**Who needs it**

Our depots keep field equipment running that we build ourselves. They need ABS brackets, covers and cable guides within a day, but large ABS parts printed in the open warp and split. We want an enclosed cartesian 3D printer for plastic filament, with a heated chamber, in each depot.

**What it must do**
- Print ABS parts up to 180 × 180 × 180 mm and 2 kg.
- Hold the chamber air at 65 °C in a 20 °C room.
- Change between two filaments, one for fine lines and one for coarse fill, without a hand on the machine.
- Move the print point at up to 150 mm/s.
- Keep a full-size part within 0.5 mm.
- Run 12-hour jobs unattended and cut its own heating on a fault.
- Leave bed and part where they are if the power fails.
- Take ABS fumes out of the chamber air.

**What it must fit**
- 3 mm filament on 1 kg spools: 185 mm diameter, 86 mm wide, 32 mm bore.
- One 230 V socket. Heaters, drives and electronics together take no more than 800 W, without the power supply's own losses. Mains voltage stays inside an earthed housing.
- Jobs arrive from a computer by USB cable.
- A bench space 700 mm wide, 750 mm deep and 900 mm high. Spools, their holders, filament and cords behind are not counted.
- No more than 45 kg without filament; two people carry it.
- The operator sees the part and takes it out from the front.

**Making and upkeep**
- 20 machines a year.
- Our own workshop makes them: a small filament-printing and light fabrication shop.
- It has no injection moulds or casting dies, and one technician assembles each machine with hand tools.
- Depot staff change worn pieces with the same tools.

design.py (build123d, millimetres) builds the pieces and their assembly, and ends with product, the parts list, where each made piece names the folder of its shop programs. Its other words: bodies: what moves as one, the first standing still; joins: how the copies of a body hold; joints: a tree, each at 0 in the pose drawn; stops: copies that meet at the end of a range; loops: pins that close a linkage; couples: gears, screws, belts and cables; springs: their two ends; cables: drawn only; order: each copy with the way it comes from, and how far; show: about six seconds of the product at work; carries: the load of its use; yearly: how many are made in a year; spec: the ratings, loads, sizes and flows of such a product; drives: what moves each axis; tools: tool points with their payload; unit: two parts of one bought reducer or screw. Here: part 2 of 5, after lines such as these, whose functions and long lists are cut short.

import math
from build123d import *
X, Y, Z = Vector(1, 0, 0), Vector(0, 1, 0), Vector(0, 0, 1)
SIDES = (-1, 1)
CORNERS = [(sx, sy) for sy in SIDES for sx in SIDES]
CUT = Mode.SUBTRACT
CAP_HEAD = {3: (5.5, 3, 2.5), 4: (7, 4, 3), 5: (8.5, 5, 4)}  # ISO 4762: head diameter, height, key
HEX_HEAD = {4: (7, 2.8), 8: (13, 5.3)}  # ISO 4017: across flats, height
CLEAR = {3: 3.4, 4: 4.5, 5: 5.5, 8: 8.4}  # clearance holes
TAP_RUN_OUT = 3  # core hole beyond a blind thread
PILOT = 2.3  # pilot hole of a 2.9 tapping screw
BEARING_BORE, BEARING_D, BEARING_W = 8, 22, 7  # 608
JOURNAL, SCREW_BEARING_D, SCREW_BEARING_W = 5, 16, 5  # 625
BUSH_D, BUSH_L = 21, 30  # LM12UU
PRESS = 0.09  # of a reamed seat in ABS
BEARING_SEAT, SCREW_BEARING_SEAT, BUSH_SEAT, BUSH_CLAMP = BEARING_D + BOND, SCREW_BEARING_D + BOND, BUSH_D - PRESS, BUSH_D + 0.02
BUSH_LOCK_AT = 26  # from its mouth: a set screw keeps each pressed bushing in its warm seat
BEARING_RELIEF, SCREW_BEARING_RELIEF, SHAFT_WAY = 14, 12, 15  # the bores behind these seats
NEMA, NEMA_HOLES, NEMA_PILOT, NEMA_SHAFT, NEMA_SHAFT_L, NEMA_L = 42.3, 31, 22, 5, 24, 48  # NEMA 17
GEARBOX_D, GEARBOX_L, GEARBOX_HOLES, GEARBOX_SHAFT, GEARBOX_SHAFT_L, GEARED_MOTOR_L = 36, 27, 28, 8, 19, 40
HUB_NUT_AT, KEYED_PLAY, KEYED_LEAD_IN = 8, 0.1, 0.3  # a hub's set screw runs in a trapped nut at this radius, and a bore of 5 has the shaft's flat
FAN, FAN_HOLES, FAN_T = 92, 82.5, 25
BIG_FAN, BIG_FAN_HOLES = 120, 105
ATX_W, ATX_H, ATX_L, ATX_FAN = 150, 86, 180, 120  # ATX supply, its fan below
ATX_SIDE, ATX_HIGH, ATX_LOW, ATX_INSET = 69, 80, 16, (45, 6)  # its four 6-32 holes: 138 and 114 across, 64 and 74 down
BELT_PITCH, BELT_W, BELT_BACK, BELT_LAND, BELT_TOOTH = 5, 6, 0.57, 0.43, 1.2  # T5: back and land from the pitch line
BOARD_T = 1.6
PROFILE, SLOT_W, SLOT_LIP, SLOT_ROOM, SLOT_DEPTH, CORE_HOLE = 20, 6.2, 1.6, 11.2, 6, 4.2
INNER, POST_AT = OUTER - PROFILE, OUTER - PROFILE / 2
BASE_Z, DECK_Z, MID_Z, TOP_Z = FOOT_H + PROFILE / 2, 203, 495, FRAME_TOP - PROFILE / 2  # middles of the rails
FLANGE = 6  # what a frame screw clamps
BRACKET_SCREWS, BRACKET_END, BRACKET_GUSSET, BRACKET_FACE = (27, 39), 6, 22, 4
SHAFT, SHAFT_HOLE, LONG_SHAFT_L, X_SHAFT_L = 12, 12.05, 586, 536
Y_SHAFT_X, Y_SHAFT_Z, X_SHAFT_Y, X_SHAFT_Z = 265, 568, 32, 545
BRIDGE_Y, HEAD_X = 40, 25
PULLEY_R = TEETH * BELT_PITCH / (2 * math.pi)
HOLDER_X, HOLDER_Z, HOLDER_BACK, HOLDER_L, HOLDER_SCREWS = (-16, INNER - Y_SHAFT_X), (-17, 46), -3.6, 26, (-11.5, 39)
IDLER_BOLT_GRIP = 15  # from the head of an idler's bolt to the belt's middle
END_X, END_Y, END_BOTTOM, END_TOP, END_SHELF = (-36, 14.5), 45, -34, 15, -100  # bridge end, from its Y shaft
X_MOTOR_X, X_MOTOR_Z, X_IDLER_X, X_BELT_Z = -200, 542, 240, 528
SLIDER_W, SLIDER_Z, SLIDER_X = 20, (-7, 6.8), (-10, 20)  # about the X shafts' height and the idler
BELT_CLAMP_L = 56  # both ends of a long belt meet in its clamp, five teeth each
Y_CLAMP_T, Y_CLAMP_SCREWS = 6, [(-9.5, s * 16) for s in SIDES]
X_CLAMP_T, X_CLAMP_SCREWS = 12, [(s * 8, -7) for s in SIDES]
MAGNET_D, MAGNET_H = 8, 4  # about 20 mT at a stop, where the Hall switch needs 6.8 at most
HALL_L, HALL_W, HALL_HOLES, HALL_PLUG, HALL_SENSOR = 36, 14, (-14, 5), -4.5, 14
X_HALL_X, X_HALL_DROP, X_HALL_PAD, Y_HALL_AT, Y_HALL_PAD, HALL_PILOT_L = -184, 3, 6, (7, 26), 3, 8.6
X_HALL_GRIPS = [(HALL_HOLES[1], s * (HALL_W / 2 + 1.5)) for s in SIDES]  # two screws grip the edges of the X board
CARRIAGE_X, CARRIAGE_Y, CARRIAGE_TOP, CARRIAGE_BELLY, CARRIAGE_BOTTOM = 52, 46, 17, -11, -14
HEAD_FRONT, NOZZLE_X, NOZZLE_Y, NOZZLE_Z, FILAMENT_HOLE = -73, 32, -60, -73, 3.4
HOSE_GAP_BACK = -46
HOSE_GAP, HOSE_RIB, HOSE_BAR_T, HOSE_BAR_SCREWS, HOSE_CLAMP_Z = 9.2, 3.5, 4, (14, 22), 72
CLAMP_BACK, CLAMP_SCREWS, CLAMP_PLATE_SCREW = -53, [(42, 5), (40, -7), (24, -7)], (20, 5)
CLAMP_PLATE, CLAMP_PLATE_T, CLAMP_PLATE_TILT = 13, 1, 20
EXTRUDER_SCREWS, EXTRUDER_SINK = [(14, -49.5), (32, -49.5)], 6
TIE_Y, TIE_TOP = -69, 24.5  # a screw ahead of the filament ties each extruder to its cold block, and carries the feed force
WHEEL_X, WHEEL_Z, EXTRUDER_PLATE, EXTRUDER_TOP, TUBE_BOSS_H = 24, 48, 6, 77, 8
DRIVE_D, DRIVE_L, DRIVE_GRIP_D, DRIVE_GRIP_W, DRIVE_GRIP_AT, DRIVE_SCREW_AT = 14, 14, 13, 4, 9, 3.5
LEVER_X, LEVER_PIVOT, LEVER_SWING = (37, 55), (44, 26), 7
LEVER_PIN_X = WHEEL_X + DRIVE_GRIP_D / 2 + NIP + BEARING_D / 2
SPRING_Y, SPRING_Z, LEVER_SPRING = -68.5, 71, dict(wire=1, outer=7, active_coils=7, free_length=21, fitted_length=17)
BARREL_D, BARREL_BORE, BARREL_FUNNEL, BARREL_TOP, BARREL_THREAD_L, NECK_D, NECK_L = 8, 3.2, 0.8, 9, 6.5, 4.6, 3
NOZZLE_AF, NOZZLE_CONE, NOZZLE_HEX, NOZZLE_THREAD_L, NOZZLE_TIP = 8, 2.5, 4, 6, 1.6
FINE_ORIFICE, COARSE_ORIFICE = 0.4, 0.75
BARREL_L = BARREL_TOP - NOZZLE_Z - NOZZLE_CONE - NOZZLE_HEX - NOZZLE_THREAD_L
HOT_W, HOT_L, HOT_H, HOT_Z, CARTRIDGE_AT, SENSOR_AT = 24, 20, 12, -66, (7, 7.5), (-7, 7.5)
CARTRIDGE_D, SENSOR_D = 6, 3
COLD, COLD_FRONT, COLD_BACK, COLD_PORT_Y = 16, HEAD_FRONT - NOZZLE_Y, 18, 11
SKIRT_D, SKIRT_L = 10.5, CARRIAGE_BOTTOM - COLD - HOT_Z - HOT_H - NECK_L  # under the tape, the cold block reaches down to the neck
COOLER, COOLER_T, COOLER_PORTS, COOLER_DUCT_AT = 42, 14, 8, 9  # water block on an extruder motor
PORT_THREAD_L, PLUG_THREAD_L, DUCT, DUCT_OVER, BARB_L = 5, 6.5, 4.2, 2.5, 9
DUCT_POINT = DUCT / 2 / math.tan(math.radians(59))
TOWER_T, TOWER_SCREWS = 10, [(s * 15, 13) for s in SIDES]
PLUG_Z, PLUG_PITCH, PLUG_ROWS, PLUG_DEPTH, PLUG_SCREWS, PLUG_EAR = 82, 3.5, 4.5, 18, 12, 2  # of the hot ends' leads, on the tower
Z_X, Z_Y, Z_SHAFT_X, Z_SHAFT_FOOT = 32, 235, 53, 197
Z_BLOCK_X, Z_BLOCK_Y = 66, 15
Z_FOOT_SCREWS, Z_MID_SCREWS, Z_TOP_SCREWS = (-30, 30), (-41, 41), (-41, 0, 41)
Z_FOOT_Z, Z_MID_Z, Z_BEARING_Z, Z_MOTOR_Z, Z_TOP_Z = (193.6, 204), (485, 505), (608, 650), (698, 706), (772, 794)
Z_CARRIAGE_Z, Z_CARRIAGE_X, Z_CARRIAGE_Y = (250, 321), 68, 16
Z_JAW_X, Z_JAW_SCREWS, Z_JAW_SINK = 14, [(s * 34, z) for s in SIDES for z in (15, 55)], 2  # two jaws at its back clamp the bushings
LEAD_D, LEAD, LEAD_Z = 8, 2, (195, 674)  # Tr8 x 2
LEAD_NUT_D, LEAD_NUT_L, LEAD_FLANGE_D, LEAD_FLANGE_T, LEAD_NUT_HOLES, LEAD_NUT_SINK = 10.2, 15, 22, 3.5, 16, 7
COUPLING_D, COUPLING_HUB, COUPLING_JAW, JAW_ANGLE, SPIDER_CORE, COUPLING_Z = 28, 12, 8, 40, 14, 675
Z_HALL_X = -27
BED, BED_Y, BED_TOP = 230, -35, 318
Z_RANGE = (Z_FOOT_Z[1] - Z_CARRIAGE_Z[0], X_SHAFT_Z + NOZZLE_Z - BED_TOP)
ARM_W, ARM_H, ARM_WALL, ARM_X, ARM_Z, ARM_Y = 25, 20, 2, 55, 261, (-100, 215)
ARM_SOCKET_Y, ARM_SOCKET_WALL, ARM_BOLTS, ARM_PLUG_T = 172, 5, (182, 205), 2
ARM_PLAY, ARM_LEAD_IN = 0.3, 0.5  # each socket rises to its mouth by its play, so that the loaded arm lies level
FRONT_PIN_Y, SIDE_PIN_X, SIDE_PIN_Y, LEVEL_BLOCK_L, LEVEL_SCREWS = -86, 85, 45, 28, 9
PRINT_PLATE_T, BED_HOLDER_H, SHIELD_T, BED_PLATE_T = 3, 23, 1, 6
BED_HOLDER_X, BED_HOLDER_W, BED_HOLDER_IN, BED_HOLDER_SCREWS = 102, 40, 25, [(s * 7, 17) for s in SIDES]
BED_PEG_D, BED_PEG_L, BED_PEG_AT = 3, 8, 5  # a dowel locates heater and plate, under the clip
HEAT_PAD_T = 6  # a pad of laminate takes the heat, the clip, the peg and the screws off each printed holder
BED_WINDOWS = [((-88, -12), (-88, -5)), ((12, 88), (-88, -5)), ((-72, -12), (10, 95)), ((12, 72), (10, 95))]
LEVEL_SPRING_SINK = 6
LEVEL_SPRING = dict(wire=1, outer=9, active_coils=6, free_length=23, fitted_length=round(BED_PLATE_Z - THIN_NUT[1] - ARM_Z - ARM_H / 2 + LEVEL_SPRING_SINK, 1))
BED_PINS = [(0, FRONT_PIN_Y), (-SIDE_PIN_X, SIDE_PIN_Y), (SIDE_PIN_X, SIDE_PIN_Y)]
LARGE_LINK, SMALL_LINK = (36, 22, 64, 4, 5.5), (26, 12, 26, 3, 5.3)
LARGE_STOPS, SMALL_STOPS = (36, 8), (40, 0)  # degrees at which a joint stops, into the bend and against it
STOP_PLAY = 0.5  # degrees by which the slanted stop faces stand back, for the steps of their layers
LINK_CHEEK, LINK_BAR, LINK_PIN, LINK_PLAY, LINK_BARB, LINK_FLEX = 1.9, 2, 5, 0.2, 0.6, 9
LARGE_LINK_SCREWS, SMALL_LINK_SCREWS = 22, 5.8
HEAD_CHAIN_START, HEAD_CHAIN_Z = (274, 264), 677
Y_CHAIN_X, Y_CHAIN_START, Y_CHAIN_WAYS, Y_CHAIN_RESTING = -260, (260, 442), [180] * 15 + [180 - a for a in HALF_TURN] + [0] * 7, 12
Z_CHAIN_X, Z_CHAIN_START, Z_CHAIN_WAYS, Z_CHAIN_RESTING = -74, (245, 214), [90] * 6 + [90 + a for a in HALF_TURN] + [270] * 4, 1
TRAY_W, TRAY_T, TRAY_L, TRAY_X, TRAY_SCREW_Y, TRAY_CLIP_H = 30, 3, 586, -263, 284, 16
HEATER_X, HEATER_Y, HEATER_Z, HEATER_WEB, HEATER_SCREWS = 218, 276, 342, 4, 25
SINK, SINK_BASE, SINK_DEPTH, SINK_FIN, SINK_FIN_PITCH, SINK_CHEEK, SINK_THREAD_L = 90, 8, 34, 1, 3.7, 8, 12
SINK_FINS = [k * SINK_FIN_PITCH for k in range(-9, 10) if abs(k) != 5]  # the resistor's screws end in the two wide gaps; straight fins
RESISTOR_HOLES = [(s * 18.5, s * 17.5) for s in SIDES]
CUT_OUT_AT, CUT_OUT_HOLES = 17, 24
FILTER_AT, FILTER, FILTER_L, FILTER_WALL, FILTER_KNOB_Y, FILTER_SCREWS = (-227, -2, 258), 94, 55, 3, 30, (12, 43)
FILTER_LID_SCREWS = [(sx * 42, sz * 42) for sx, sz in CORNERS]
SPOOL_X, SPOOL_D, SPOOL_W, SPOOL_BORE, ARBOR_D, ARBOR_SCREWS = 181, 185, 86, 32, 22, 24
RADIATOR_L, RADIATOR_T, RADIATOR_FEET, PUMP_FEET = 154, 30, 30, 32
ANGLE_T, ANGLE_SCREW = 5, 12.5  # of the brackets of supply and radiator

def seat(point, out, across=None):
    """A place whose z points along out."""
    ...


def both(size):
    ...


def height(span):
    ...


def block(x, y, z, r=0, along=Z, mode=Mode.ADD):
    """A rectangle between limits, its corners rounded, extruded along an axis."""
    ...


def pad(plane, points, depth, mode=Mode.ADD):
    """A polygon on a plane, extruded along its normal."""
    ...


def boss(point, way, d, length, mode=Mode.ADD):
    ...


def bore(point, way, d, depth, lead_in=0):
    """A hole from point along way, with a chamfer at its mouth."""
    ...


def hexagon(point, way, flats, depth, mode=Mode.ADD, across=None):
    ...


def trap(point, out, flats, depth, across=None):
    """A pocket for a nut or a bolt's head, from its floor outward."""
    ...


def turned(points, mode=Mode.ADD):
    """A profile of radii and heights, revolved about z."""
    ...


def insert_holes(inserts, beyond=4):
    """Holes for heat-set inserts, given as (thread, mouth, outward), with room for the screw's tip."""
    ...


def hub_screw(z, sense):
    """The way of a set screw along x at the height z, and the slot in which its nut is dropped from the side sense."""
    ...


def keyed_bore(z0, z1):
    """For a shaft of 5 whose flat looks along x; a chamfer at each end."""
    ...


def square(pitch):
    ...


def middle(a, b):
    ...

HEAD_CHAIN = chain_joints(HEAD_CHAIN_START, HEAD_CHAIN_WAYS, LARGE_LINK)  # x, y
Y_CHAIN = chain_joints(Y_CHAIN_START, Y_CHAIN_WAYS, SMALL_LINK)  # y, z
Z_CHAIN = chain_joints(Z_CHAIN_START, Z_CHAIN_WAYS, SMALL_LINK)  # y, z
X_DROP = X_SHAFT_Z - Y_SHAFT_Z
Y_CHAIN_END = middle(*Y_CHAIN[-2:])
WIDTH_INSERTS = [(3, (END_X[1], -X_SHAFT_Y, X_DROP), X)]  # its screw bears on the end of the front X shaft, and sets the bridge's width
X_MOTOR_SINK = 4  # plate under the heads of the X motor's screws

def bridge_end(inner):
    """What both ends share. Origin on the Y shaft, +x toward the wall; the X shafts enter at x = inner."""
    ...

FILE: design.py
def make_left_bridge_end():
    motor, face, chain = -X_MOTOR_X - Y_SHAFT_X, X_MOTOR_Z - Y_SHAFT_Z, -Y_CHAIN_X - Y_SHAFT_X
    chain_y, chain_top = Y_CHAIN_END[0] - BRIDGE_Y, Y_CHAIN_END[1] + SMALL_LINK[1] / 2 - Y_SHAFT_Z
    with BuildPart() as end:
        block((END_SHELF, END_X[0] + 4), both(END_Y), (END_BOTTOM, X_DROP + 11), 2, Y)
        bridge_end(END_SHELF)
        block((motor - NEMA / 2 - 0.4, motor + NEMA / 2 + 0.4), both(NEMA / 2 + 0.4), (face, 0), mode=CUT)
        bore((motor, 0, face), -Z, NEMA_PILOT + 0.3, 10, 0.5)
        for u, v in square(NEMA_HOLES):
            bore((motor + u, v, face), -Z, CLEAR[3], 10)
            bore((motor + u, v, face - X_MOTOR_SINK), -Z, 6, 10)
        block((chain - SMALL_LINK[2] / 2, chain + SMALL_LINK[2] / 2), (chain_y - 6, chain_y + 6), (chain_top, END_BOTTOM))
        for s in SIDES:
            bore((chain + s * SMALL_LINK_SCREWS, chain_y, chain_top), Z, PILOT, 9)
        hall_x, hall_y, hall_z = -X_HALL_X - Y_SHAFT_X, -END_Y - X_HALL_PAD, X_DROP - X_HALL_DROP
        block((hall_x - HALL_HOLES[1] - 5, hall_x - HALL_HOLES[1] + 5), (hall_y, -END_Y), (hall_z - 14, hall_z + 14), 1.5, Y)
        for at in HALL_HOLES:
            boss((hall_x - at, hall_y, hall_z), Y, 8, X_HALL_PAD)
            boss((hall_x - at, hall_y, hall_z), -Y, 2.9, BOARD_T)
            boss((Y_HALL_AT[0], Y_HALL_AT[1] + at, END_TOP), Z, 8, Y_HALL_PAD)
            bore((Y_HALL_AT[0], Y_HALL_AT[1] + at, END_TOP + Y_HALL_PAD), -Z, PILOT, HALL_PILOT_L)
        for u, v in X_HALL_GRIPS:
            bore((hall_x - u, hall_y, hall_z + v), Y, PILOT, HALL_PILOT_L)
        insert_holes(WIDTH_INSERTS, 8)
        mirror(about=Plane.YZ, mode=Mode.REPLACE)
    return end.part


SLIDER_INSERTS = [(4, (SLIDER_X[1], 0, 0), X)]
SLIDER_BOLT_Z = X_BELT_Z + IDLER_BOLT_GRIP - X_SHAFT_Z


def make_idler_slider():
    """Origin on the idler's bolt, at the height of the X shafts."""
    bearing = X_BELT_Z + BEARING_W / 2 - X_SHAFT_Z
    with BuildPart() as slider:
        block(SLIDER_X, both(SLIDER_W / 2), SLIDER_Z, 1)
        boss((0, 0, 0), -Z, 12, -bearing)
        bore((0, 0, bearing), Z, CLEAR[8], 30)
        trap((0, 0, SLIDER_BOLT_Z), Z, HEX_HEAD[8][0], 10)
        insert_holes(SLIDER_INSERTS)
    return slider.part


CLAMP_RIBS, CLAMP_RIB_W, CLAMP_RIB_H = [k * BELT_PITCH for k in range(-5, 6)], 2, 0.9
BELT_T = BELT_BACK + BELT_LAND + BELT_TOOTH


def make_y_belt_clamp():
    """Origin under the belt's back; the ribs lie between its teeth."""
    with BuildPart() as clamp:
        block((-14.5, 7.5), both(BELT_CLAMP_L / 2), (0, Y_CLAMP_T), 2)
        block(both(BELT_W / 2 + 0.2), both(BELT_CLAMP_L / 2), (0, BELT_T), mode=CUT)
        for y in CLAMP_RIBS:
            block(both(BELT_W / 2 + 0.2), (y - CLAMP_RIB_W / 2, y + CLAMP_RIB_W / 2), (BELT_T - CLAMP_RIB_H, BELT_T))
        for x, y in Y_CLAMP_SCREWS:
            bore((x, y, 0), Z, CLEAR[3], Y_CLAMP_T)
    return clamp.part


def make_x_belt_clamp():
    """Origin on the carriage's belly, between the runs of the belt."""
    back, floor = -PULLEY_R - BELT_BACK, X_BELT_Z - BELT_W / 2 - X_SHAFT_Z - CARRIAGE_BELLY - 0.1
    with BuildPart() as clamp:
        block(both(BELT_CLAMP_L / 2), (-19, -3), (-X_CLAMP_T, 0), 1.5)
        block(both(BELT_CLAMP_L / 2), (back, back + BELT_T), (floor, 0), mode=CUT)
        for x in CLAMP_RIBS:
            block((x - CLAMP_RIB_W / 2, x + CLAMP_RIB_W / 2), (back + BELT_T - CLAMP_RIB_H, back + BELT_T), (floor, 0))
        for x, y in X_CLAMP_SCREWS:
            bore((x, y, 0), -Z, CLEAR[3], X_CLAMP_T)
    return clamp.part


# ================================================================ head; its printed pieces share the head's origin
CARRIAGE_BUSH_LOCKS = [(3, (sx * (CARRIAGE_X - BUSH_LOCK_AT), sy * X_SHAFT_Y, CARRIAGE_TOP), Z) for sx, sy in CORNERS]
CARRIAGE_INSERTS = ([(3, (s * x, CLAMP_BACK, z), -Y) for s in SIDES for x, z in [*CLAMP_SCREWS, CLAMP_PLATE_SCREW]] + CARRIAGE_BUSH_LOCKS
                    + [(3, (x, y, CARRIAGE_BELLY), -Z) for x, y in X_CLAMP_SCREWS] + [(3, (x, CARRIAGE_Y, z), Y) for x, z in TOWER_SCREWS])
CLAMP_TOP = 12
X_MAGNET_AT = (-CARRIAGE_X, -47, -7)


def make_head_carriage():
    tube, rib = -2 * CARRIAGE_BOTTOM, 8  # a rib runs under each pair of bushings, this far to either side
    with BuildPart() as carriage:
        block(both(CARRIAGE_X), both(CARRIAGE_Y), (CARRIAGE_BELLY, CARRIAGE_TOP), 1, X)
        block(both(CARRIAGE_X), (HEAD_FRONT, -X_SHAFT_Y + rib), (CARRIAGE_BOTTOM, CARRIAGE_TOP))
        block(both(CARRIAGE_X), (X_SHAFT_Y - rib, X_SHAFT_Y + rib), (-tube / 2, 0), 2, X)
        block(both(CARRIAGE_X), (HEAD_FRONT, CLAMP_BACK), (CARRIAGE_BOTTOM, CLAMP_TOP), mode=CUT)  # the clamps lie here
        block(both(HOSE_GAP), (HEAD_FRONT, HOSE_GAP_BACK), (CARRIAGE_BOTTOM, CARRIAGE_TOP), mode=CUT)
        for s in SIDES:
            block((s * 16, s * (CARRIAGE_X - 8)), (-10, 14), (CARRIAGE_BELLY, CARRIAGE_TOP), 4, mode=CUT)
            bore((-CARRIAGE_X, s * X_SHAFT_Y, 0), X, SHAFT_WAY, 2 * CARRIAGE_X)
            for end in SIDES:
                bore((end * CARRIAGE_X, s * X_SHAFT_Y, 0), -end * X, BUSH_SEAT, BUSH_L, 0.5)
            bore((s * NOZZLE_X, NOZZLE_Y, CARRIAGE_TOP), -Z, FILAMENT_HOLE, 10)
            bore((s * NOZZLE_X, TIE_Y, CARRIAGE_TOP), -Z, CLEAR[3], 10)
            for x, y in EXTRUDER_SCREWS:
                bore((s * x, y, CARRIAGE_BOTTOM), Z, CLEAR[3], 40)
                bore((s * x, y, CARRIAGE_BOTTOM), Z, 6, EXTRUDER_SINK)
        insert_holes(CARRIAGE_INSERTS, 3)
        bore(X_MAGNET_AT, X, MAGNET_D + 0.3, MAGNET_H)
    return carriage.part


def barrel_clamp(side):
    """Steadies a barrel; the two outer screws shut its slit. The height is set at the cold block, which the tie draws against it."""
    with BuildPart() as clamp:
        block((HOSE_GAP, CARRIAGE_X), (HEAD_FRONT, CLAMP_BACK), (CARRIAGE_BOTTOM, CLAMP_TOP), 1.5, Y)
        bore((NOZZLE_X, TIE_Y, CARRIAGE_BOTTOM), Z, CLEAR[3], 40)
        bore((NOZZLE_X, NOZZLE_Y, CARRIAGE_BOTTOM), Z, BARREL_D + 0.05, 40, 0.5)
        block((NOZZLE_X, CARRIAGE_X), (NOZZLE_Y - 0.4, NOZZLE_Y + 0.4), (CARRIAGE_BOTTOM, CLAMP_TOP), mode=CUT)
        for x, z in [*CLAMP_SCREWS, CLAMP_PLATE_SCREW]:
            bore((x, HEAD_FRONT, z), Y, CLEAR[3], 20)
        for x, z in CLAMP_SCREWS:
            bore((x, HEAD_FRONT, z), Y, 6, CLAMP_PLATE_T)
        if side < 0:
            mirror(about=Plane.YZ, mode=Mode.REPLACE)
    return clamp.part


def make_right_barrel_clamp():
    return barrel_clamp(1)


def make_left_barrel_clamp():
    return barrel_clamp(-1)


def make_clamp_plate():
    with BuildPart() as plate:
        with BuildSketch():
            RectangleRounded(CLAMP_PLATE, CLAMP_PLATE, 1)
            Circle(CLEAR[3] / 2, mode=CUT)
        extrude(amount=CLAMP_PLATE_T)
    return plate.part


EXTRUDER_FACE = -CARRIAGE_Y - EXTRUDER_PLATE
GEARBOX_SCREWS = [(WHEEL_X + u, WHEEL_Z + v) for u, v in square(GEARBOX_HOLES / math.sqrt(2))]
EXTRUDER_INSERTS = ([(3, (x, y, CARRIAGE_TOP), -Z) for x, y in EXTRUDER_SCREWS]
                    + [(3, (WHEEL_X, SPRING_Y, SPRING_Z), X), (3, (LEVER_PIVOT[0], EXTRUDER_FACE, LEVER_PIVOT[1]), -Y), (3, (HOSE_BAR_SCREWS[0], HEAD_FRONT, HOSE_BAR_SCREWS[1]), -Y)])
GUIDE_FRONT, TUBE_SOCKET = -65, 5.1


def extruder_body(side):
    gap = 14  # the filament runs free this far above and below the wheel's axis
    with BuildPart() as body:
        block((3, 51), (EXTRUDER_FACE, -CARRIAGE_Y), (CARRIAGE_TOP, EXTRUDER_TOP - 4), 1.5, Y)
        block((HOSE_GAP, WHEEL_X), (HEAD_FRONT, -CARRIAGE_Y), (CARRIAGE_TOP, EXTRUDER_TOP), 1.5, Y)
        block((WHEEL_X - 2, LEVER_X[0]), (GUIDE_FRONT, -CARRIAGE_Y), (CARRIAGE_TOP, WHEEL_Z - gap))
        block((WHEEL_X - 2, LEVER_X[0]), (GUIDE_FRONT, -CARRIAGE_Y), (WHEEL_Z + gap, EXTRUDER_TOP))
        block((WHEEL_X - 2, LEVER_X[0]), (HEAD_FRONT, GUIDE_FRONT), (CARRIAGE_TOP, TIE_TOP))
        block((NOZZLE_X - 5, LEVER_X[0]), (GUIDE_FRONT, -CARRIAGE_Y), (EXTRUDER_TOP, EXTRUDER_TOP + TUBE_BOSS_H))
        block((LEVER_X[0] - 1.5, LEVER_X[0]), (HEAD_FRONT, EXTRUDER_FACE), (CARRIAGE_TOP, WHEEL_Z - gap), mode=CUT)  # the lever's heel swings here
        bore((NOZZLE_X, TIE_Y, TIE_TOP), -Z, CLEAR[3], TIE_TOP - CARRIAGE_TOP)
        bore((WHEEL_X, HEAD_FRONT, WHEEL_Z), Y, DRIVE_D + 2, 30)
        bore((WHEEL_X, -CARRIAGE_Y, WHEEL_Z), -Y, NEMA_PILOT + 0.3, 2.3)
        for x, z in GEARBOX_SCREWS:
            bore((x, HEAD_FRONT, z), Y, CLEAR[3], 30)
            bore((x, EXTRUDER_FACE, z), -Y, 6, 30)
        bore((NOZZLE_X, NOZZLE_Y, CARRIAGE_TOP), Z, FILAMENT_HOLE, 70)
        bore((NOZZLE_X, NOZZLE_Y, EXTRUDER_TOP + TUBE_BOSS_H), -Z, TUBE_SOCKET, TUBE_BOSS_H + 8, 0.5)
        insert_holes(EXTRUDER_INSERTS)
        bore((WHEEL_X, SPRING_Y, SPRING_Z), -X, 3.3, WHEEL_X - HOSE_GAP - 2)  # the spring's screw goes deeper for more grip
        if side < 0:
            mirror(about=Plane.YZ, mode=Mode.REPLACE)
    return body.part


def make_right_extruder_body():
    return extruder_body(1)


def make_left_extruder_body():
    return extruder_body(-1)


LEVER_PIN_L, PIVOT_SLEEVE_D = 16, 4.5


def idler_lever(side):
    heel, cheek = CARRIAGE_TOP + 1, 31
    back = EXTRUDER_FACE - 0.3
    with BuildPart() as lever:
        block(LEVER_X, (HEAD_FRONT, back), (heel, EXTRUDER_TOP), 1, Y)
        block((cheek, LEVER_X[1] - 2), (HEAD_FRONT, GUIDE_FRONT - 0.6), (LEVER_PIVOT[1] + 4, EXTRUDER_TOP), 1, Y)
        block(LEVER_X, (NOZZLE_Y - BEARING_W / 2 - 0.6, NOZZLE_Y + BEARING_W / 2 + 0.6), (WHEEL_Z - 12, WHEEL_Z + 12), mode=CUT)
        for s in SIDES:  # only the bearing's inner ring touches
            boss((LEVER_PIN_X, NOZZLE_Y + s * (BEARING_W / 2 + 0.15), WHEEL_Z), s * Y, 11.5, 1)
        bore((LEVER_PIN_X, back, WHEEL_Z), -Y, BEARING_BORE - 0.05, LEVER_PIN_L)
        bore((LEVER_PIVOT[0], back, LEVER_PIVOT[1]), -Y, PIVOT_SLEEVE_D + 0.25, 30)
        block((cheek, LEVER_X[1]), (SPRING_Y - 1.9, SPRING_Y + 1.9), (SPRING_Z - 3.6, SPRING_Z + 4.2), 1.8, X, CUT)
        if side < 0:
            mirror(about=Plane.YZ, mode=Mode.REPLACE)
    return lever.part


def make_right_idler_lever():
    return idler_lever(1)


def make_left_idler_lever():
    return idler_lever(-1)


def make_drive_wheel():
    """Its knurled waist grips the filament; an M3 set screw bears on the shaft's flat."""
    r, hole, waist, c = DRIVE_D / 2, GEARBOX_SHAFT / 2 + 0.01, DRIVE_GRIP_D / 2, 0.3
    start = DRIVE_GRIP_AT - DRIVE_GRIP_W / 2
    with BuildPart() as wheel:
        turned([(hole, 0), (r, 0), (r, start), (waist, start), (waist, DRIVE_L - c), (waist - c, DRIVE_L), (hole, DRIVE_L)])
        bore((0, 0, DRIVE_SCREW_AT), X, 3, r)
    return wheel.part


HOSE_GUIDE_INSERTS = [(3, (0, HEAD_FRONT, HOSE_CLAMP_Z), -Y)]


def make_hose_guide():
    x, z = HOSE_BAR_SCREWS
    with BuildPart() as guide:
        block(both(HOSE_RIB), (HEAD_FRONT, EXTRUDER_FACE - 3), (CARRIAGE_TOP, EXTRUDER_TOP))
        block(both(x + 8), (HEAD_FRONT - HOSE_BAR_T, HEAD_FRONT), (z - 6, z + 4), 1.5, Y)
        for s in SIDES:
            bore((s * x, HEAD_FRONT, z), -Y, CLEAR[3], HOSE_BAR_T)
        insert_holes(HOSE_GUIDE_INSERTS)
    return guide.part


def make_hose_clamp():
    with BuildPart() as clamp:
        block(both(13), both(4.5), (0, HOSE_BAR_T), 1.5)
        bore((0, 0, 0), Z, CLEAR[3], HOSE_BAR_T)
    return clamp.part


HEAD_CHAIN_END = middle(*HEAD_CHAIN[-2:])
TOWER_LINK = (HEAD_CHAIN_END[0] - HEAD_X, HEAD_CHAIN_END[1] - BRIDGE_Y + LARGE_LINK[1] / 2, HEAD_CHAIN_Z - X_SHAFT_Z)


def make_chain_tower():
    x, y, z = TOWER_LINK
    neck, foot, top = 10, 22, z + LARGE_LINK[2] / 2
    with BuildPart() as tower:
        outline = [(-foot, 2), (foot, 2), (foot, 20), (neck, 32), (neck, 85), (x + neck, top), (x - neck, top), (-neck, 85), (-neck, 32), (-foot, 20)]
        pad(Plane.XZ.offset(-CARRIAGE_Y - TOWER_T), outline, TOWER_T)
        block((x - 6, x + 6), (y, CARRIAGE_Y + 1), (z - LARGE_LINK[2] / 2, top))
        for u, v in TOWER_SCREWS:
            bore((u, CARRIAGE_Y, v), Y, CLEAR[3], TOWER_T)
        for s in SIDES:
            bore((x, y, z + s * LARGE_LINK_SCREWS), Y, PILOT, 20)
            bore((0, CARRIAGE_Y, PLUG_Z + s * PLUG_SCREWS), Y, PILOT, TOWER_T)
    return tower.part


def make_barrel():
    """Origin at its M6 end; the neck keeps the heat from the cold block."""
    hole, r, c = BARREL_BORE / 2, BARREL_D / 2, 0.5
    neck = BARREL_THREAD_L + NECK_L
    with BuildPart() as barrel:
        turned([(hole, 0), (3 - c, 0), (3, c), (3, BARREL_THREAD_L), (NECK_D / 2, BARREL_THREAD_L), (NECK_D / 2, neck), (r, neck), (r, BARREL_L - c), (r - c, BARREL_L),
                (hole + BARREL_FUNNEL, BARREL_L), (hole, BARREL_L - BARREL_FUNNEL)])
    return barrel.part


NOZZLE_L, NOZZLE_LAND, NOZZLE_RELIEF = NOZZLE_CONE + NOZZLE_HEX + NOZZLE_THREAD_L, 1, 1.5


def nozzle(orifice):
    """Origin at the tip; M6."""
    hole, shoulder, corner, c = BARREL_BORE / 2, NOZZLE_CONE + NOZZLE_HEX, 5, 0.5
    cone = hole / math.tan(math.radians(59))  # the drill's point
    with BuildPart() as tip:
        hexagon((0, 0, 0), Z, NOZZLE_AF, NOZZLE_L)
        turned([(0, 0), (NOZZLE_TIP / 2, 0), (NOZZLE_TIP / 2 + NOZZLE_CONE, NOZZLE_CONE), (corner, NOZZLE_CONE), (corner, shoulder), (NECK_D / 2, shoulder), (NECK_D / 2, shoulder + NOZZLE_RELIEF),
                (3, shoulder + NOZZLE_RELIEF), (3, NOZZLE_L - c), (3 - c, NOZZLE_L), (hole, NOZZLE_L), (hole, NOZZLE_LAND + cone), (0, NOZZLE_LAND)], Mode.INTERSECT)
        bore((0, 0, 0), Z, orifice, NOZZLE_CONE)
    return tip.part


def make_fine_nozzle():
    return nozzle(FINE_ORIFICE)


def make_coarse_nozzle():
    return nozzle(COARSE_ORIFICE)


def make_heater_block():
    """Origin on its underside, on the filament."""
    with BuildPart() as hot:
        block(both(HOT_W / 2), both(HOT_L / 2), (0, HOT_H))
        bore((0, 0, 0), Z, 6, HOT_H)  # M6
        for (x, z), d in ((CARTRIDGE_AT, CARTRIDGE_D), (SENSOR_AT, SENSOR_D)):
            bore((x, -HOT_L / 2, z), Y, d, HOT_L)
            bore((x, 0, 0), Z, 3, z)  # M3 set screw
    return hot.part


def duct(point, way, depth):
    """A drilled water way that ends in the drill's point."""
    bore(point, way, DUCT, depth)
    with Locations(seat(Vector(point) + way * depth, way)):
        Cone(DUCT / 2, 0, DUCT_POINT, align=(Align.CENTER, Align.CENTER, Align.MIN), mode=CUT)


def make_cold_block():
    """Origin on the filament, at half height. The water enters at one side and leaves at the back; the other side is plugged."""
    with BuildPart() as cold:
        block(both(COLD / 2), (COLD_FRONT, COLD_BACK), both(COLD / 2))
        boss((0, 0, -COLD / 2), -Z, SKIRT_D, SKIRT_L)
        bore((0, 0, COLD / 2), -Z, BARREL_D + 0.02, COLD + SKIRT_L)  # the barrel slides in with thermal paste
        bore((0, 0, 0), -Y, 3, -COLD_FRONT)  # M3 set screw
        bore((0, TIE_Y - NOZZLE_Y, 0), Z, 3, COLD / 2)  # M3 for the tie
        bore((COLD / 2, COLD_PORT_Y, 0), -X, DUCT, COLD)
        for s in SIDES:
            bore((s * COLD / 2, COLD_PORT_Y, 0), -s * X, 5, PLUG_THREAD_L)  # M5
        bore((0, COLD_BACK, 0), -Y, DUCT, COLD_BACK - COLD_PORT_Y)
        bore((0, COLD_BACK, 0), -Y, 5, PORT_THREAD_L)
    return cold.part


def make_motor_cooler():
    """Origin on the motor's back; two ports in its outer face meet a plugged cross hole."""
    cross = COOLER_T - COOLER_DUCT_AT
    with BuildPart() as cooler:
        block(both(COOLER / 2), both(COOLER / 2), (0, COOLER_T))
        for x, y in square(NEMA_HOLES)[::3]:
            bore((x, y, 0), Z, CLEAR[3], COOLER_T)
        bore((0, COOLER / 2, cross), -Y, DUCT, COOLER / 2 + COOLER_PORTS)
        bore((0, COOLER / 2, cross), -Y, 5, PLUG_THREAD_L)  # M5 plug
        for s in SIDES:
            duct((0, s * COOLER_PORTS, COOLER_T), -Z, COOLER_DUCT_AT + DUCT_OVER)
            bore((0, s * COOLER_PORTS, COOLER_T), -Z, 5, PORT_THREAD_L)
    return cooler.part


def spring(sizes):
    with BuildPart() as coil:
        boss((0, 0, 0), Z, sizes["outer"], sizes["fitted_length"])
        bore((0, 0, 0), Z, sizes["outer"] - 2 * sizes["wire"], sizes["fitted_length"])
    return coil.part


def make_lever_spring():
    return spring(LEVER_SPRING)


def make_bed_spring():
    return spring(LEVEL_SPRING)


# ================================================================ Z axis; origins lie on the lead screw, at a piece's underside
Z_BACK = INNER - Z_Y
Z_GRIP = Z_BACK + Z_BLOCK_Y - CAP_HEAD[4][1]  # the screws of steady and top go through the whole block


def z_block(span, on_rail=None, screws=(), grip=FLANGE):
    """A bar across both shafts; on_rail is the height of the rail that it is screwed to."""
    block(both(Z_BLOCK_X), (-Z_BLOCK_Y, Z_BLOCK_Y), (0, height(span)), 4)
    if on_rail:
        block(both(screws[-1] + 12), (0, Z_BACK), (0, height(span)))
        block(both(Z_BLOCK_X), (Z_BACK - FLANGE, Z_BACK), (0, max(height(span), on_rail + 8 - span[0])))
        for x in screws:
            bore((x, Z_BACK, on_rail - span[0]), -Y, CLEAR[4], grip)
            bore((x, Z_BACK - grip, on_rail - span[0]), -Y, 8, 70)


def z_set_screws(span):
    return [(3, (s * Z_BLOCK_X, 0, min(height(span) / 2, 6)), s * X) for s in SIDES]


def make_z_foot():
    top = height(Z_FOOT_Z)
    with BuildPart() as foot:
        z_block(Z_FOOT_Z, DECK_Z, Z_FOOT_SCREWS)
        for s in SIDES:
            bore((s * Z_SHAFT_X, 0, top), -Z, SHAFT - PRESS, Z_FOOT_Z[1] - Z_SHAFT_FOOT, 0.6)
        bore((0, 0, top), -Z, SCREW_BEARING_SEAT, SCREW_BEARING_W, 0.5)
        bore((0, 0, 0), Z, SCREW_BEARING_RELIEF, top)
    return foot.part


def make_z_top():
    with BuildPart() as top:
        z_block(Z_TOP_Z, TOP_Z, Z_TOP_SCREWS, Z_GRIP)
        for s in SIDES:
            bore((s * Z_SHAFT_X, 0, 0), Z, SHAFT - PRESS, Z_SHAFT_FOOT + LONG_SHAFT_L - Z_TOP_Z[0], 0.6)
    return top.part


Z_STOP = Z_CARRIAGE_Z[1] + Z_RANGE[1] - Z_MID_Z[0]
Z_HALL_Z = Z_STOP + HALL_W / 2


def make_z_steady():
    """Steadies the shafts at the middle rail; its lug stops the bed and carries the Hall board."""
    with BuildPart() as steady:
        z_block(Z_MID_Z, MID_Z, Z_MID_SCREWS, Z_GRIP)
        block((Z_HALL_X - 18, Z_HALL_X + 18), (-Z_BLOCK_Y, Z_BLOCK_Y), (Z_STOP, 0))
        for s in SIDES:
            bore((s * Z_SHAFT_X, 0, 0), Z, SHAFT_HOLE, 30, 0.6)
        bore((0, 0, 0), Z, LEAD_D + 3, 30)
        for at in HALL_HOLES:
            bore((Z_HALL_X + at, -Z_BLOCK_Y, Z_HALL_Z), Y, PILOT, HALL_PILOT_L)
    return steady.part


def make_z_bearing_block():
    top = height(Z_BEARING_Z)
    with BuildPart() as bar:
        z_block(Z_BEARING_Z)
        for s in SIDES:
            block((s * 16, s * (Z_SHAFT_X - 12)), both(Z_BLOCK_Y), (12, top), mode=CUT)
            bore((s * Z_SHAFT_X, 0, 0), Z, SHAFT_HOLE, top, 0.6)
        bore((0, 0, top), -Z, SCREW_BEARING_SEAT, SCREW_BEARING_W, 0.5)
        bore((0, 0, 0), Z, SCREW_BEARING_RELIEF, top)
        insert_holes(z_set_screws(Z_BEARING_Z))
    return bar.part


Z_MOTOR_SINK = 4


def make_z_motor_plate():
    top = height(Z_MOTOR_Z)
    with BuildPart() as plate:
        z_block(Z_MOTOR_Z)
        block(both(23), both(23), (0, top), 4)
        for s in SIDES:
            bore((s * Z_SHAFT_X, 0, 0), Z, SHAFT_HOLE, top, 0.6)
        bore((0, 0, top), -Z, NEMA_PILOT + 0.3, top, 0.5)
        for x, y in square(NEMA_HOLES):
            bore((x, y, 0), Z, CLEAR[3], top)
            bore((x, y, 0), Z, 6, top - Z_MOTOR_SINK)
        insert_holes(z_set_screws(Z_MOTOR_Z))
    return plate.part


def sectors(angles, width):
    """Wedges about z."""
    far = COUPLING_D
    with BuildSketch() as wedges:
        for a in angles:
            Polygon((0, 0), *[(far * math.cos(math.radians(a + s * width / 2)), far * math.sin(math.radians(a + s * width / 2))) for s in SIDES], align=None)
        Circle(SPIDER_CORE / 2 - 0.5, mode=CUT)
    return wedges.sketch


def coupling_hub(sleeve):
    """Origin at the root of its three jaws."""
    with BuildPart() as hub:
        boss((0, 0, -COUPLING_HUB), Z, COUPLING_D, COUPLING_HUB + COUPLING_JAW - 0.5)
        extrude(sectors((60, 180, 300), 120 - JAW_ANGLE), COUPLING_JAW, mode=CUT)
        bore((0, 0, 0), Z, SPIDER_CORE, COUPLING_JAW)
        if sleeve:
            boss((0, 0, -sleeve), Z, LEAD_D, sleeve - COUPLING_HUB)
            bore((0, 0, -sleeve), Z, JOURNAL + KEYED_PLAY + 2 * KEYED_LEAD_IN, sleeve - COUPLING_HUB)
        keyed_bore(-COUPLING_HUB, 0)
        hub_screw(-COUPLING_HUB / 2, -1)
    return hub.part


def make_motor_hub():
    return coupling_hub(0)


def make_screw_hub():
    return coupling_hub(COUPLING_Z - Z_BEARING_Z[1])  # its sleeve stands on the upper bearing's inner ring


def make_spider():
    with BuildPart() as spider:
        boss((0, 0, 0), Z, COUPLING_D, COUPLING_JAW)
        extrude(sectors(range(0, 360, 60), JAW_ANGLE), COUPLING_JAW, mode=CUT)
        bore((0, 0, 0), Z, 7, COUPLING_JAW)
    return spider.part


Z_CARRIAGE_INSERTS = [(3, (s * LEAD_NUT_HOLES / 2, 0, LEAD_NUT_SINK), -Z) for s in SIDES] + [(4, (x, -Z_CARRIAGE_Y, z), -Y) for x, z in Z_JAW_SCREWS]
Z_MAGNET_AT = (Z_HALL_X + HALL_SENSOR, -10.6, height(Z_CARRIAGE_Z))
SOCKET_X = ARM_W / 2 + ARM_SOCKET_WALL

def make_bed_carriage():
    top, arm, front = height(Z_CARRIAGE_Z), ARM_Z - Z_CARRIAGE_Z[0], ARM_SOCKET_Y - Z_Y
    floor, roof, root = arm - ARM_H / 2, arm + ARM_H / 2, ARM_Y[1] - Z_Y
    socket_z = (floor - ARM_SOCKET_WALL, roof + ARM_SOCKET_WALL)
    socket = [(front, floor - ARM_LEAD_IN), (front + ARM_LEAD_IN, floor), (root, floor - ARM_PLAY), (root, roof), (front, roof + ARM_PLAY)]
    with BuildPart() as carriage:
        block(both(Z_CARRIAGE_X), both(Z_CARRIAGE_Y), (0, top))
        fillet(carriage.edges().filter_by(Axis.Z).group_by(Axis.Y)[-1], 3)
        for s in SIDES:
            x = s * ARM_X
            block((x - SOCKET_X, x + SOCKET_X), (front, -Z_CARRIAGE_Y), socket_z, 2, Y)
            pad(Plane.YZ.offset(x - 10), [(front, socket_z[1]), (-Z_CARRIAGE_Y, socket_z[1]), (-Z_CARRIAGE_Y, top - 2)], 20)
            pad(Plane.YZ.offset(x - (ARM_W + ARM_PLAY) / 2), socket, ARM_W + ARM_PLAY, CUT)
            for y in ARM_BOLTS:
                bore((x - SOCKET_X, y - Z_Y, arm), X, CLEAR[4], 2 * SOCKET_X)
            bore((s * Z_SHAFT_X, 0, 0), Z, SHAFT_WAY, top)
            bore((s * Z_SHAFT_X, 0, 0), Z, BUSH_CLAMP, BUSH_L, 0.5)
            bore((s * Z_SHAFT_X, 0, top), -Z, BUSH_CLAMP, BUSH_L, 0.5)
            block((s * Z_JAW_X, s * Z_SHAFT_X), both(0.6), (0, top), mode=CUT)
            block((s * Z_JAW_X, s * (Z_JAW_X + 1)), (0, Z_CARRIAGE_Y), (0, top), mode=CUT)
        pad(Plane.YZ.offset(-10), [(-Z_CARRIAGE_Y - 12, 0), (-Z_CARRIAGE_Y, 0), (-Z_CARRIAGE_Y, top - 2)], 20)  # rib ahead of the nut
        for x, z in Z_JAW_SCREWS:
            bore((x, Z_CARRIAGE_Y, z), -Y, CLEAR[4], 2 * Z_CARRIAGE_Y)
            bore((x, Z_CARRIAGE_Y, z), -Y, 8, Z_JAW_SINK)
        bore((0, 0, 0), Z, LEAD_NUT_D + 0.3, top)
        bore((0, 0, 0), Z, LEAD_FLANGE_D + 1, LEAD_NUT_SINK)
        insert_holes(Z_CARRIAGE_INSERTS)
        bore(Z_MAGNET_AT, -Z, MAGNET_D + 0.3, MAGNET_H)
    return carriage.part


# ================================================================ bed
Z_CHAIN_END = middle(*Z_CHAIN[-2:])
HANGER_T = 8
HANGER_BOLT_Y = Z_CHAIN_END[0] - SMALL_LINK[1] / 2 - HANGER_T - 7
ARM_HOLES = [FRONT_PIN_Y + s * LEVEL_SCREWS for s in SIDES] + [SIDE_PIN_Y + s * LEVEL_SCREWS for s in SIDES] + [HANGER_BOLT_Y, *ARM_BOLTS]


def make_bed_arm():
    with BuildPart() as arm:
        block(both(ARM_W / 2), ARM_Y, both(ARM_H / 2))
        block(both(ARM_W / 2 - ARM_WALL), ARM_Y, both(ARM_H / 2 - ARM_WALL), mode=CUT)
        for y in ARM_HOLES:
            bore((-ARM_W / 2, y, 0), X, CLEAR[4], ARM_W)
    return arm.part


def make_arm_plug():
    """Origin on the arm's front end."""
    with BuildPart() as plug:
        block(both(ARM_W / 2), (-ARM_PLUG_T, 0), both(ARM_H / 2), 0.5, Y)
        block(both(ARM_W / 2 - ARM_WALL - 0.1), (0, ARM_PLUG_T), both(ARM_H / 2 - ARM_WALL - 0.1), 1, Y)
    return plug.part


def level_seat():
    """The way of a levelling pin along z, and the seat of its spring."""
    bore((0, 0, -ARM_H / 2), Z, CLEAR[5], ARM_H)
    bore((0, 0, ARM_H / 2), -Z, LEVEL_SPRING["outer"] + 0.6, LEVEL_SPRING_SINK)


LEVEL_LOCK_Z = -2
FRONT_BLOCK_X, SIDE_BLOCK_X = ARM_X - ARM_W / 2, (ARM_X + ARM_W / 2 - SIDE_PIN_X, LEVEL_BLOCK_L / 2)
FRONT_BLOCK_INSERTS = [(4, (s * FRONT_BLOCK_X, t * LEVEL_SCREWS, 0), s * X) for s in SIDES for t in SIDES] + [(4, (0, -LEVEL_BLOCK_L / 2, LEVEL_LOCK_Z), -Y)]
SIDE_BLOCK_INSERTS = [(4, (SIDE_BLOCK_X[0], t * LEVEL_SCREWS, 0), -X) for t in SIDES] + [(4, (SIDE_BLOCK_X[1], 0, LEVEL_LOCK_Z), X)]


def make_front_level_block():
    with BuildPart() as bar:
        block(both(FRONT_BLOCK_X), both(LEVEL_BLOCK_L / 2), both(ARM_H / 2))
        level_seat()
        insert_holes(FRONT_BLOCK_INSERTS, 8)
    return bar.part


def make_side_level_block():
    with BuildPart() as bar:
        block(SIDE_BLOCK_X, both(LEVEL_BLOCK_L / 2), both(ARM_H / 2), 1.5)
        level_seat()
        insert_holes(SIDE_BLOCK_INSERTS, 8)
    return bar.part


BED_HOLDER_HOLES = [(sx * BED_HOLDER_X + u, sy * (BED / 2 - v)) for sx, sy in CORNERS for u, v in BED_HOLDER_SCREWS]
BED_PEGS = [(sx * BED_HOLDER_X, sy * (BED / 2 - BED_PEG_AT)) for sx, sy in CORNERS]


def bed_sheet(thickness, holes=(), windows=()):
    with BuildPart() as sheet:
        block(both(BED / 2), both(BED / 2), (0, thickness), 2)
        for x, y in windows:
            block(x, y, (0, thickness), 8, mode=CUT)
        for x, y, d in holes:
            bore((x, y, 0), Z, d, thickness)
    return sheet.part


def make_bed_plate():
    return bed_sheet(BED_PLATE_T, [(x, y, CLEAR[3]) for x, y in BED_HOLDER_HOLES] + [(x, y - BED_Y, 5) for x, y in BED_PINS], BED_WINDOWS)  # M5 for the pins


def make_heat_shield():
    return bed_sheet(SHIELD_T, [(x, y, CLEAR[3]) for x, y in BED_HOLDER_HOLES])


BED_PLUG_X, BED_PLUG, BED_WIRE_NOTCH = -50, (32, 14, 8), (44, 22)  # the heater's keyed plug hangs in a notch of the insulation
BED_TERMINALS = [(BED_PLUG_X + x, BED / 2) for x in (-11, -5, 9)]  # 12 V, return, thermistor


def make_bed_heater():
    with BuildPart() as heater:
        add(bed_sheet(BOARD_T, [(x, y, BED_PEG_D + 0.3) for x, y in BED_PEGS]))
        block((BED_PLUG_X - BED_PLUG[0] / 2, BED_PLUG_X + BED_PLUG[0] / 2), (BED / 2 - BED_PLUG[1], BED / 2), (-BED_PLUG[2], 0))
    return heater.part


def make_print_plate():
    return bed_sheet(PRINT_PLATE_T, [(x, y, BED_PEG_D + 0.3) for x, y in BED_PEGS])


def make_bed_insulation():
    """Rigid PET foam board, good to 150 C, as high as the holders: heater and print plate lie on it all over."""
    x, y, z = BED_HOLDER_X - BED_HOLDER_W / 2 - 0.5, BED / 2 - BED_HOLDER_IN - 0.5, (0, BED_HOLDER_H)
    with BuildPart() as foam:
        block(both(x), both(BED / 2), z)
        block(both(BED / 2), both(y), z)
        block((BED_PLUG_X - BED_WIRE_NOTCH[0] / 2, BED_PLUG_X + BED_WIRE_NOTCH[0] / 2), (BED / 2 - BED_WIRE_NOTCH[1], BED / 2), z, mode=CUT)
    return foam.part


FOLDBACK_W, HEAT_PAD_Z = 25, BED_HOLDER_H - HEAT_PAD_T


def make_bed_holder():
    """Origin under the bed's edge, +y toward its middle; a foldback clip reaches through the notch under the pad."""
    half, room, lip = BED_HOLDER_W / 2, FOLDBACK_W / 2 + 0.3, 5
    with BuildPart() as holder:
        block(both(half), (-lip, BED_HOLDER_IN), (0, HEAT_PAD_Z))
        block(both(half), (-lip, -1), (0, BED_HOLDER_H + BOARD_T + 2))
        block(both(room), (-lip, 12), (HEAT_PAD_Z - 6, BED_HOLDER_H + 5), mode=CUT)
        for x, y in BED_HOLDER_SCREWS:
            bore((x, y, 0), Z, CLEAR[3], HEAT_PAD_Z)
    return holder.part


def make_heat_pad():
    with BuildPart() as plate:
        block(both(BED_HOLDER_W / 2), (0, BED_HOLDER_IN), (0, HEAT_PAD_T), 1)
        bore((0, BED_PEG_AT, 0), Z, BED_PEG_D - 0.05, HEAT_PAD_T)
        for x, y in BED_HOLDER_SCREWS:
            bore((x, y, 0), Z, 3, HEAT_PAD_T)  # M3
    return plate.part


# ================================================================ cable chains
def link(sizes, stops, screws=0):
    """Along x from its eye to its pin, both along z; it bends toward -y. An end link has screw holes in its +y bar and no other.

    Above and below each eye, the ends of two outer cheeks meet: at +y when the chain is stretched, at -y in its tightest bend.
    """
    pitch, depth, width, window, eye = sizes
    r, outer, nose = depth / 2, width / 2, 0.35 * depth
    inner, face = outer - 2 * LINK_CHEEK - LINK_PLAY, outer - LINK_CHEEK
    lap, tip = max(r + 0.4, LINK_FLEX), face + LINK_BARB
    bend, back = (r * math.tan(math.radians(angle / 2)) for angle in (stops[0] + STOP_PLAY, stops[1]))
    cheek = [(0, 0), (bend, -r), (pitch - bend, -r), (pitch, 0), (pitch - back, r), (back, r)]
    with BuildPart() as piece:
        for s in SIDES:
            pad(Plane.XY.offset(min(s * inner, s * outer)), cheek, outer - inner)
            block((0, lap), both(r), (s * inner, s * face), mode=CUT)
            bore((pitch, 0, s * outer), -s * Z, 2 * (nose + LINK_PLAY), LINK_CHEEK + LINK_PLAY)
            boss((0, 0, s * outer), -s * Z, 2 * nose, LINK_CHEEK)
            boss((pitch, 0, s * inner), s * Z, depth - 0.4, LINK_CHEEK)
            boss((pitch, 0, s * inner), s * Z, LINK_PIN, tip - inner)
            ramp = [(pitch + 0.5, s * tip), (pitch + LINK_PIN / 2 + 0.1, s * tip), (pitch + LINK_PIN / 2 + 0.1, s * face)]
            pad(Plane.XZ.offset(-LINK_PIN / 2), ramp, LINK_PIN, CUT)  # the next link's eye rides up here
            bore((0, 0, s * outer), -s * Z, eye, LINK_CHEEK)
        boss((pitch, 0, face), -Z, 2 * nose - 1, LINK_PLAY)  # the next link's cheek bears on this shoulder
        for s in SIDES[bool(screws):]:
            block((lap, pitch - window), (s * (r - LINK_BAR), s * r), both(inner))
            block((window, lap), (s * (r - LINK_BAR), s * r), both(inner - LINK_PLAY))
        if screws:
            for s in SIDES:
                bore((pitch / 2, r, s * screws), -Y, 3.2, LINK_BAR)
    return piece.part


def make_large_link():
    return link(LARGE_LINK, LARGE_STOPS)


def make_large_end_link():
    return link(LARGE_LINK, LARGE_STOPS, LARGE_LINK_SCREWS)


def make_small_link():
    return link(SMALL_LINK, SMALL_STOPS)


def make_small_end_link():
    return link(SMALL_LINK, SMALL_STOPS, SMALL_LINK_SCREWS)


HEAD_CHAIN_ROOT = middle(*HEAD_CHAIN[:2])
ANCHOR_RISE = 43


def make_chain_anchor():
    """Origin where the post's front slot meets the middle of the head chain."""
    face, wall, y = HEAD_CHAIN_ROOT[0] + LARGE_LINK[1] / 2 - POST_AT, BRACKET_FACE - 0.4, HEAD_CHAIN_ROOT[1] - INNER
    with BuildPart() as anchor:
        block((face, wall), (-FLANGE, 0), both(ANCHOR_RISE + 6))
        block((face, wall), (y - 7, 0), both(LARGE_LINK[2] / 2))
        for s in SIDES:
            bore((0, 0, s * ANCHOR_RISE), -Y, CLEAR[4], FLANGE)
            bore((face, y, s * LARGE_LINK_SCREWS), X, PILOT, 10)
    return anchor.part


Y_CHAIN_ROOT, Z_CHAIN_ROOT = middle(*Y_CHAIN[:2]), middle(*Z_CHAIN[:2])
TRAY_HOLES = [(0, s * TRAY_SCREW_Y, 3.2) for s in SIDES] + [(Y_CHAIN_X - TRAY_X + s * SMALL_LINK_SCREWS, Y_CHAIN_ROOT[0], 3) for s in SIDES]  # the last two are M3


def make_chain_tray():
    with BuildPart() as tray:
        block(both(TRAY_W / 2), both(TRAY_L / 2), both(TRAY_T / 2))
        for x, y, d in TRAY_HOLES:
            bore((x, y, -TRAY_T / 2), Z, d, TRAY_T)
    return tray.part


TRAY_CLIP_SCREW = -10


def tray_clip(side):
    """Origin on the post's inner slot, under the tray."""
    pilot = (INNER + TRAY_X, POST_AT - TRAY_SCREW_Y)
    with BuildPart() as clip:
        block((0, FLANGE), (HOLDER_BACK, 11), (-TRAY_CLIP_H, 0))
        block((0, pilot[0] + 6), (HOLDER_BACK, 11), (-5.5, 0))
        bore((0, 0, TRAY_CLIP_SCREW), X, CLEAR[4], FLANGE)
        bore((*pilot, 0), -Z, PILOT, 6)
        if side < 0:
            mirror(about=Plane.XZ, mode=Mode.REPLACE)
    return clip.part


def make_front_tray_clip():
    return tray_clip(1)


def make_rear_tray_clip():
    return tray_clip(-1)


def make_chain_foot():
    """Origin on the rear deck rail's inner slot."""
    face, z = Z_CHAIN_ROOT[0] + SMALL_LINK[1] / 2 - INNER, Z_CHAIN_ROOT[1] - DECK_Z
    half = SMALL_LINK[2] / 2
    with BuildPart() as foot:
        pad(Plane.YZ.offset(-half), [(0, -8), (0, 12), (face + 10, z + 7), (face, z + 7), (face, z - 7), (-FLANGE, 6), (-FLANGE, -8)], 2 * half)
        bore((0, 0, 0), -Y, CLEAR[4], FLANGE)
        for s in SIDES:
            bore((s * SMALL_LINK_SCREWS, face, z), Y, PILOT, 9)
    return foot.part


def make_chain_hanger():
    """Origin on its bolt, on the outer face of the left bed arm."""
    x, y, z = Z_CHAIN_X - Z_X + ARM_X + ARM_W / 2, Z_CHAIN_END[0] - SMALL_LINK[1] / 2 - HANGER_BOLT_Y, Z_CHAIN_END[1] - ARM_Z
    with BuildPart() as hanger:
        block((-FLANGE, 0), (-7, y), (-ARM_H / 2, z + 7))
        block((x - SMALL_LINK[2] / 2, 0), (y - HANGER_T, y), (z - 7, z + 7))
        bore((0, 0, 0), -X, CLEAR[4], FLANGE)
        for s in SIDES:
            bore((x + s * SMALL_LINK_SCREWS, y, z), -Y, PILOT, HANGER_T)
    return hanger.part


# ================================================================ heaters, filter and spool arbors
def sink_section():
    """The base lies at y = SINK_DEPTH; the fan is screwed to the two cheeks at y = 0."""
    with BuildSketch() as section:
        with Locations((0, SINK_DEPTH - SINK_BASE / 2)):
            Rectangle(SINK, SINK_BASE)
        with Locations((0, SINK_DEPTH / 2)):
            with GridLocations(SINK - SINK_CHEEK, 0, 2, 1):
                Rectangle(SINK_CHEEK, SINK_DEPTH)
            with Locations(*[(x, 0) for x in SINK_FINS]):
                Rectangle(SINK_FIN, SINK_DEPTH)
    return section.sketch


def make_heat_sink():
    with BuildPart() as sink:
        extrude(sink_section(), SINK / 2, both=True)
        for x, z in square(FAN_HOLES):
            bore((x, 0, z), Y, 4, SINK_THREAD_L)  # M4
            bore((x, 0, z), Y, 3.3, SINK_THREAD_L + TAP_RUN_OUT)
        for x, z in RESISTOR_HOLES:
            bore((x, SINK_DEPTH, z), -Y, 4, SINK_BASE)  # M4
        for s in SIDES:
            bore((SINK / 2, CUT_OUT_AT, s * CUT_OUT_HOLES / 2), -X, 3, SINK_CHEEK)  # M3
    return sink.part


def make_heater_bracket():
    """Origin in the middle of the fan's intake; the post lies toward +x."""
    post, slot, half = INNER - HEATER_X, HEATER_Y - POST_AT, FAN / 2 + 0.5
    with BuildPart() as mount:
        block((FAN_HOLES / 2 - 7, post), (-HEATER_WEB, 0), both(half))
        bore((0, 0, 0), -Y, FAN + 1, HEATER_WEB)
        block((post - FLANGE, post), (slot + HOLDER_BACK, 8), both(half))
        for s in SIDES:
            bore((post, slot, s * HEATER_SCREWS), -X, CLEAR[4], FLANGE)
            bore((FAN_HOLES / 2, 0, s * FAN_HOLES / 2), -Y, CLEAR[4], HEATER_WEB)
    return mount.part


def grille(y, thickness):
    with BuildSketch(Plane.XZ.offset(-y)) as holes:
        with HexLocations(5.5, 9, 9) as grid:
            spots = [p.position for p in grid.local_locations if p.position.length < 36]
        with Locations(*spots):
            RegularPolygon(4.5, 6, major_radius=False)
    extrude(holes.sketch, thickness, dir=Y, mode=CUT)


FILTER_FAN_SCREWS = square(FAN_HOLES)[::3]
FILTER_INSERTS = [(4, (x, 0, z), -Y) for x, z in FILTER_FAN_SCREWS] + [(4, (0, FILTER_KNOB_Y, FILTER / 2), Z)]
CARTRIDGE_HALF, FILTER_ROOF = FILTER / 2 - FILTER_WALL - 0.5, 7


def make_filter_box():
    """Origin in the middle of the face that carries the fan."""
    half, rail, slot = FILTER / 2, -INNER - FILTER_AT[0], DECK_Z - FILTER_AT[2]
    with BuildPart() as box:
        block(both(half), (0, FILTER_L), both(half), 4, Y)
        block(both(half - FILTER_WALL), (FILTER_WALL, FILTER_L), (FILTER_WALL - half, half - FILTER_ROOF), 20, Y, CUT)
        block((rail, rail + FLANGE), (0, FILTER_L), (slot - 7, 20 - half))
        grille(0, FILTER_WALL)
        for y in FILTER_SCREWS:
            bore((rail, y, slot), X, CLEAR[4], FLANGE)
        for x, z in FILTER_LID_SCREWS:
            bore((x, FILTER_L, z), -Y, PILOT, 9)
        insert_holes(FILTER_INSERTS, 2)
    return box.part


def make_filter_lid():
    with BuildPart() as lid:
        block(both(FILTER / 2), (0, FILTER_WALL), both(FILTER / 2), 4, Y)
        grille(0, FILTER_WALL)
        for x, z in FILTER_LID_SCREWS:
            bore((x, 0, z), Y, 3.2, FILTER_WALL)
    return lid.part


ARBOR_SHOULDER = 11


def make_spool_arbor():
    """Origin on the rear slot of the middle rail; the spool hangs on the peg along z."""
    r, end = ARBOR_D / 2, ARBOR_SHOULDER + SPOOL_W + 1
    with BuildPart() as arbor:
        block(both(ARBOR_SCREWS + 7), both(PROFILE / 2), (0, FLANGE), 3)
        block(both(ARBOR_SCREWS - 5), both(PROFILE / 2), (0, ARBOR_SHOULDER), 3)
        turned([(0, 0), (r, 0), (r, end), (r + 4, end + 4), (r + 4, end + 8), (r + 2, end + 10), (0, end + 10)])
        for s in SIDES:
            bore((s * ARBOR_SCREWS, 0, 0), Z, CLEAR[4], FLANGE)
    return arbor.part


# ================================================================ base and boards
def make_supply_bracket():
    """Origin on the shelf, at the ATX face; the right one uses its upper hole only."""
    with BuildPart() as angle:
        block(both(6), (0, ANGLE_T), (0, ATX_H))
        block(both(6), (0, ANGLE_SCREW + 7), (0, ANGLE_T))
        bore((0, ANGLE_SCREW, 0), Z, CLEAR[4], ANGLE_T)
        for z in (ATX_LOW, ATX_HIGH):
            bore((0, 0, z), Y, 4, ANGLE_T)
    return angle.part


RADIATOR_HOLES = [(x, BIG_FAN / 2 + z) for x, z in square(BIG_FAN_HOLES)]  # the pattern of a 120 fan, on both faces


def make_radiator_bracket():
    """Origin on the shelf, at the radiator's front face, whose two lower threads it takes."""
    x, z = RADIATOR_HOLES[1]
    with BuildPart() as angle:
        block(both(x + 6), (-ANGLE_T, 0), (0, z + 6))
        block(both(RADIATOR_FEET + 10), (-ANGLE_SCREW - 7, 0), (0, ANGLE_T))
        for s in SIDES:
            bore((s * x, 0, z), -Y, CLEAR[4], ANGLE_T)
            bore((s * RADIATOR_FEET, -ANGLE_SCREW, 0), Z, CLEAR[4], ANGLE_T)
    return angle.part
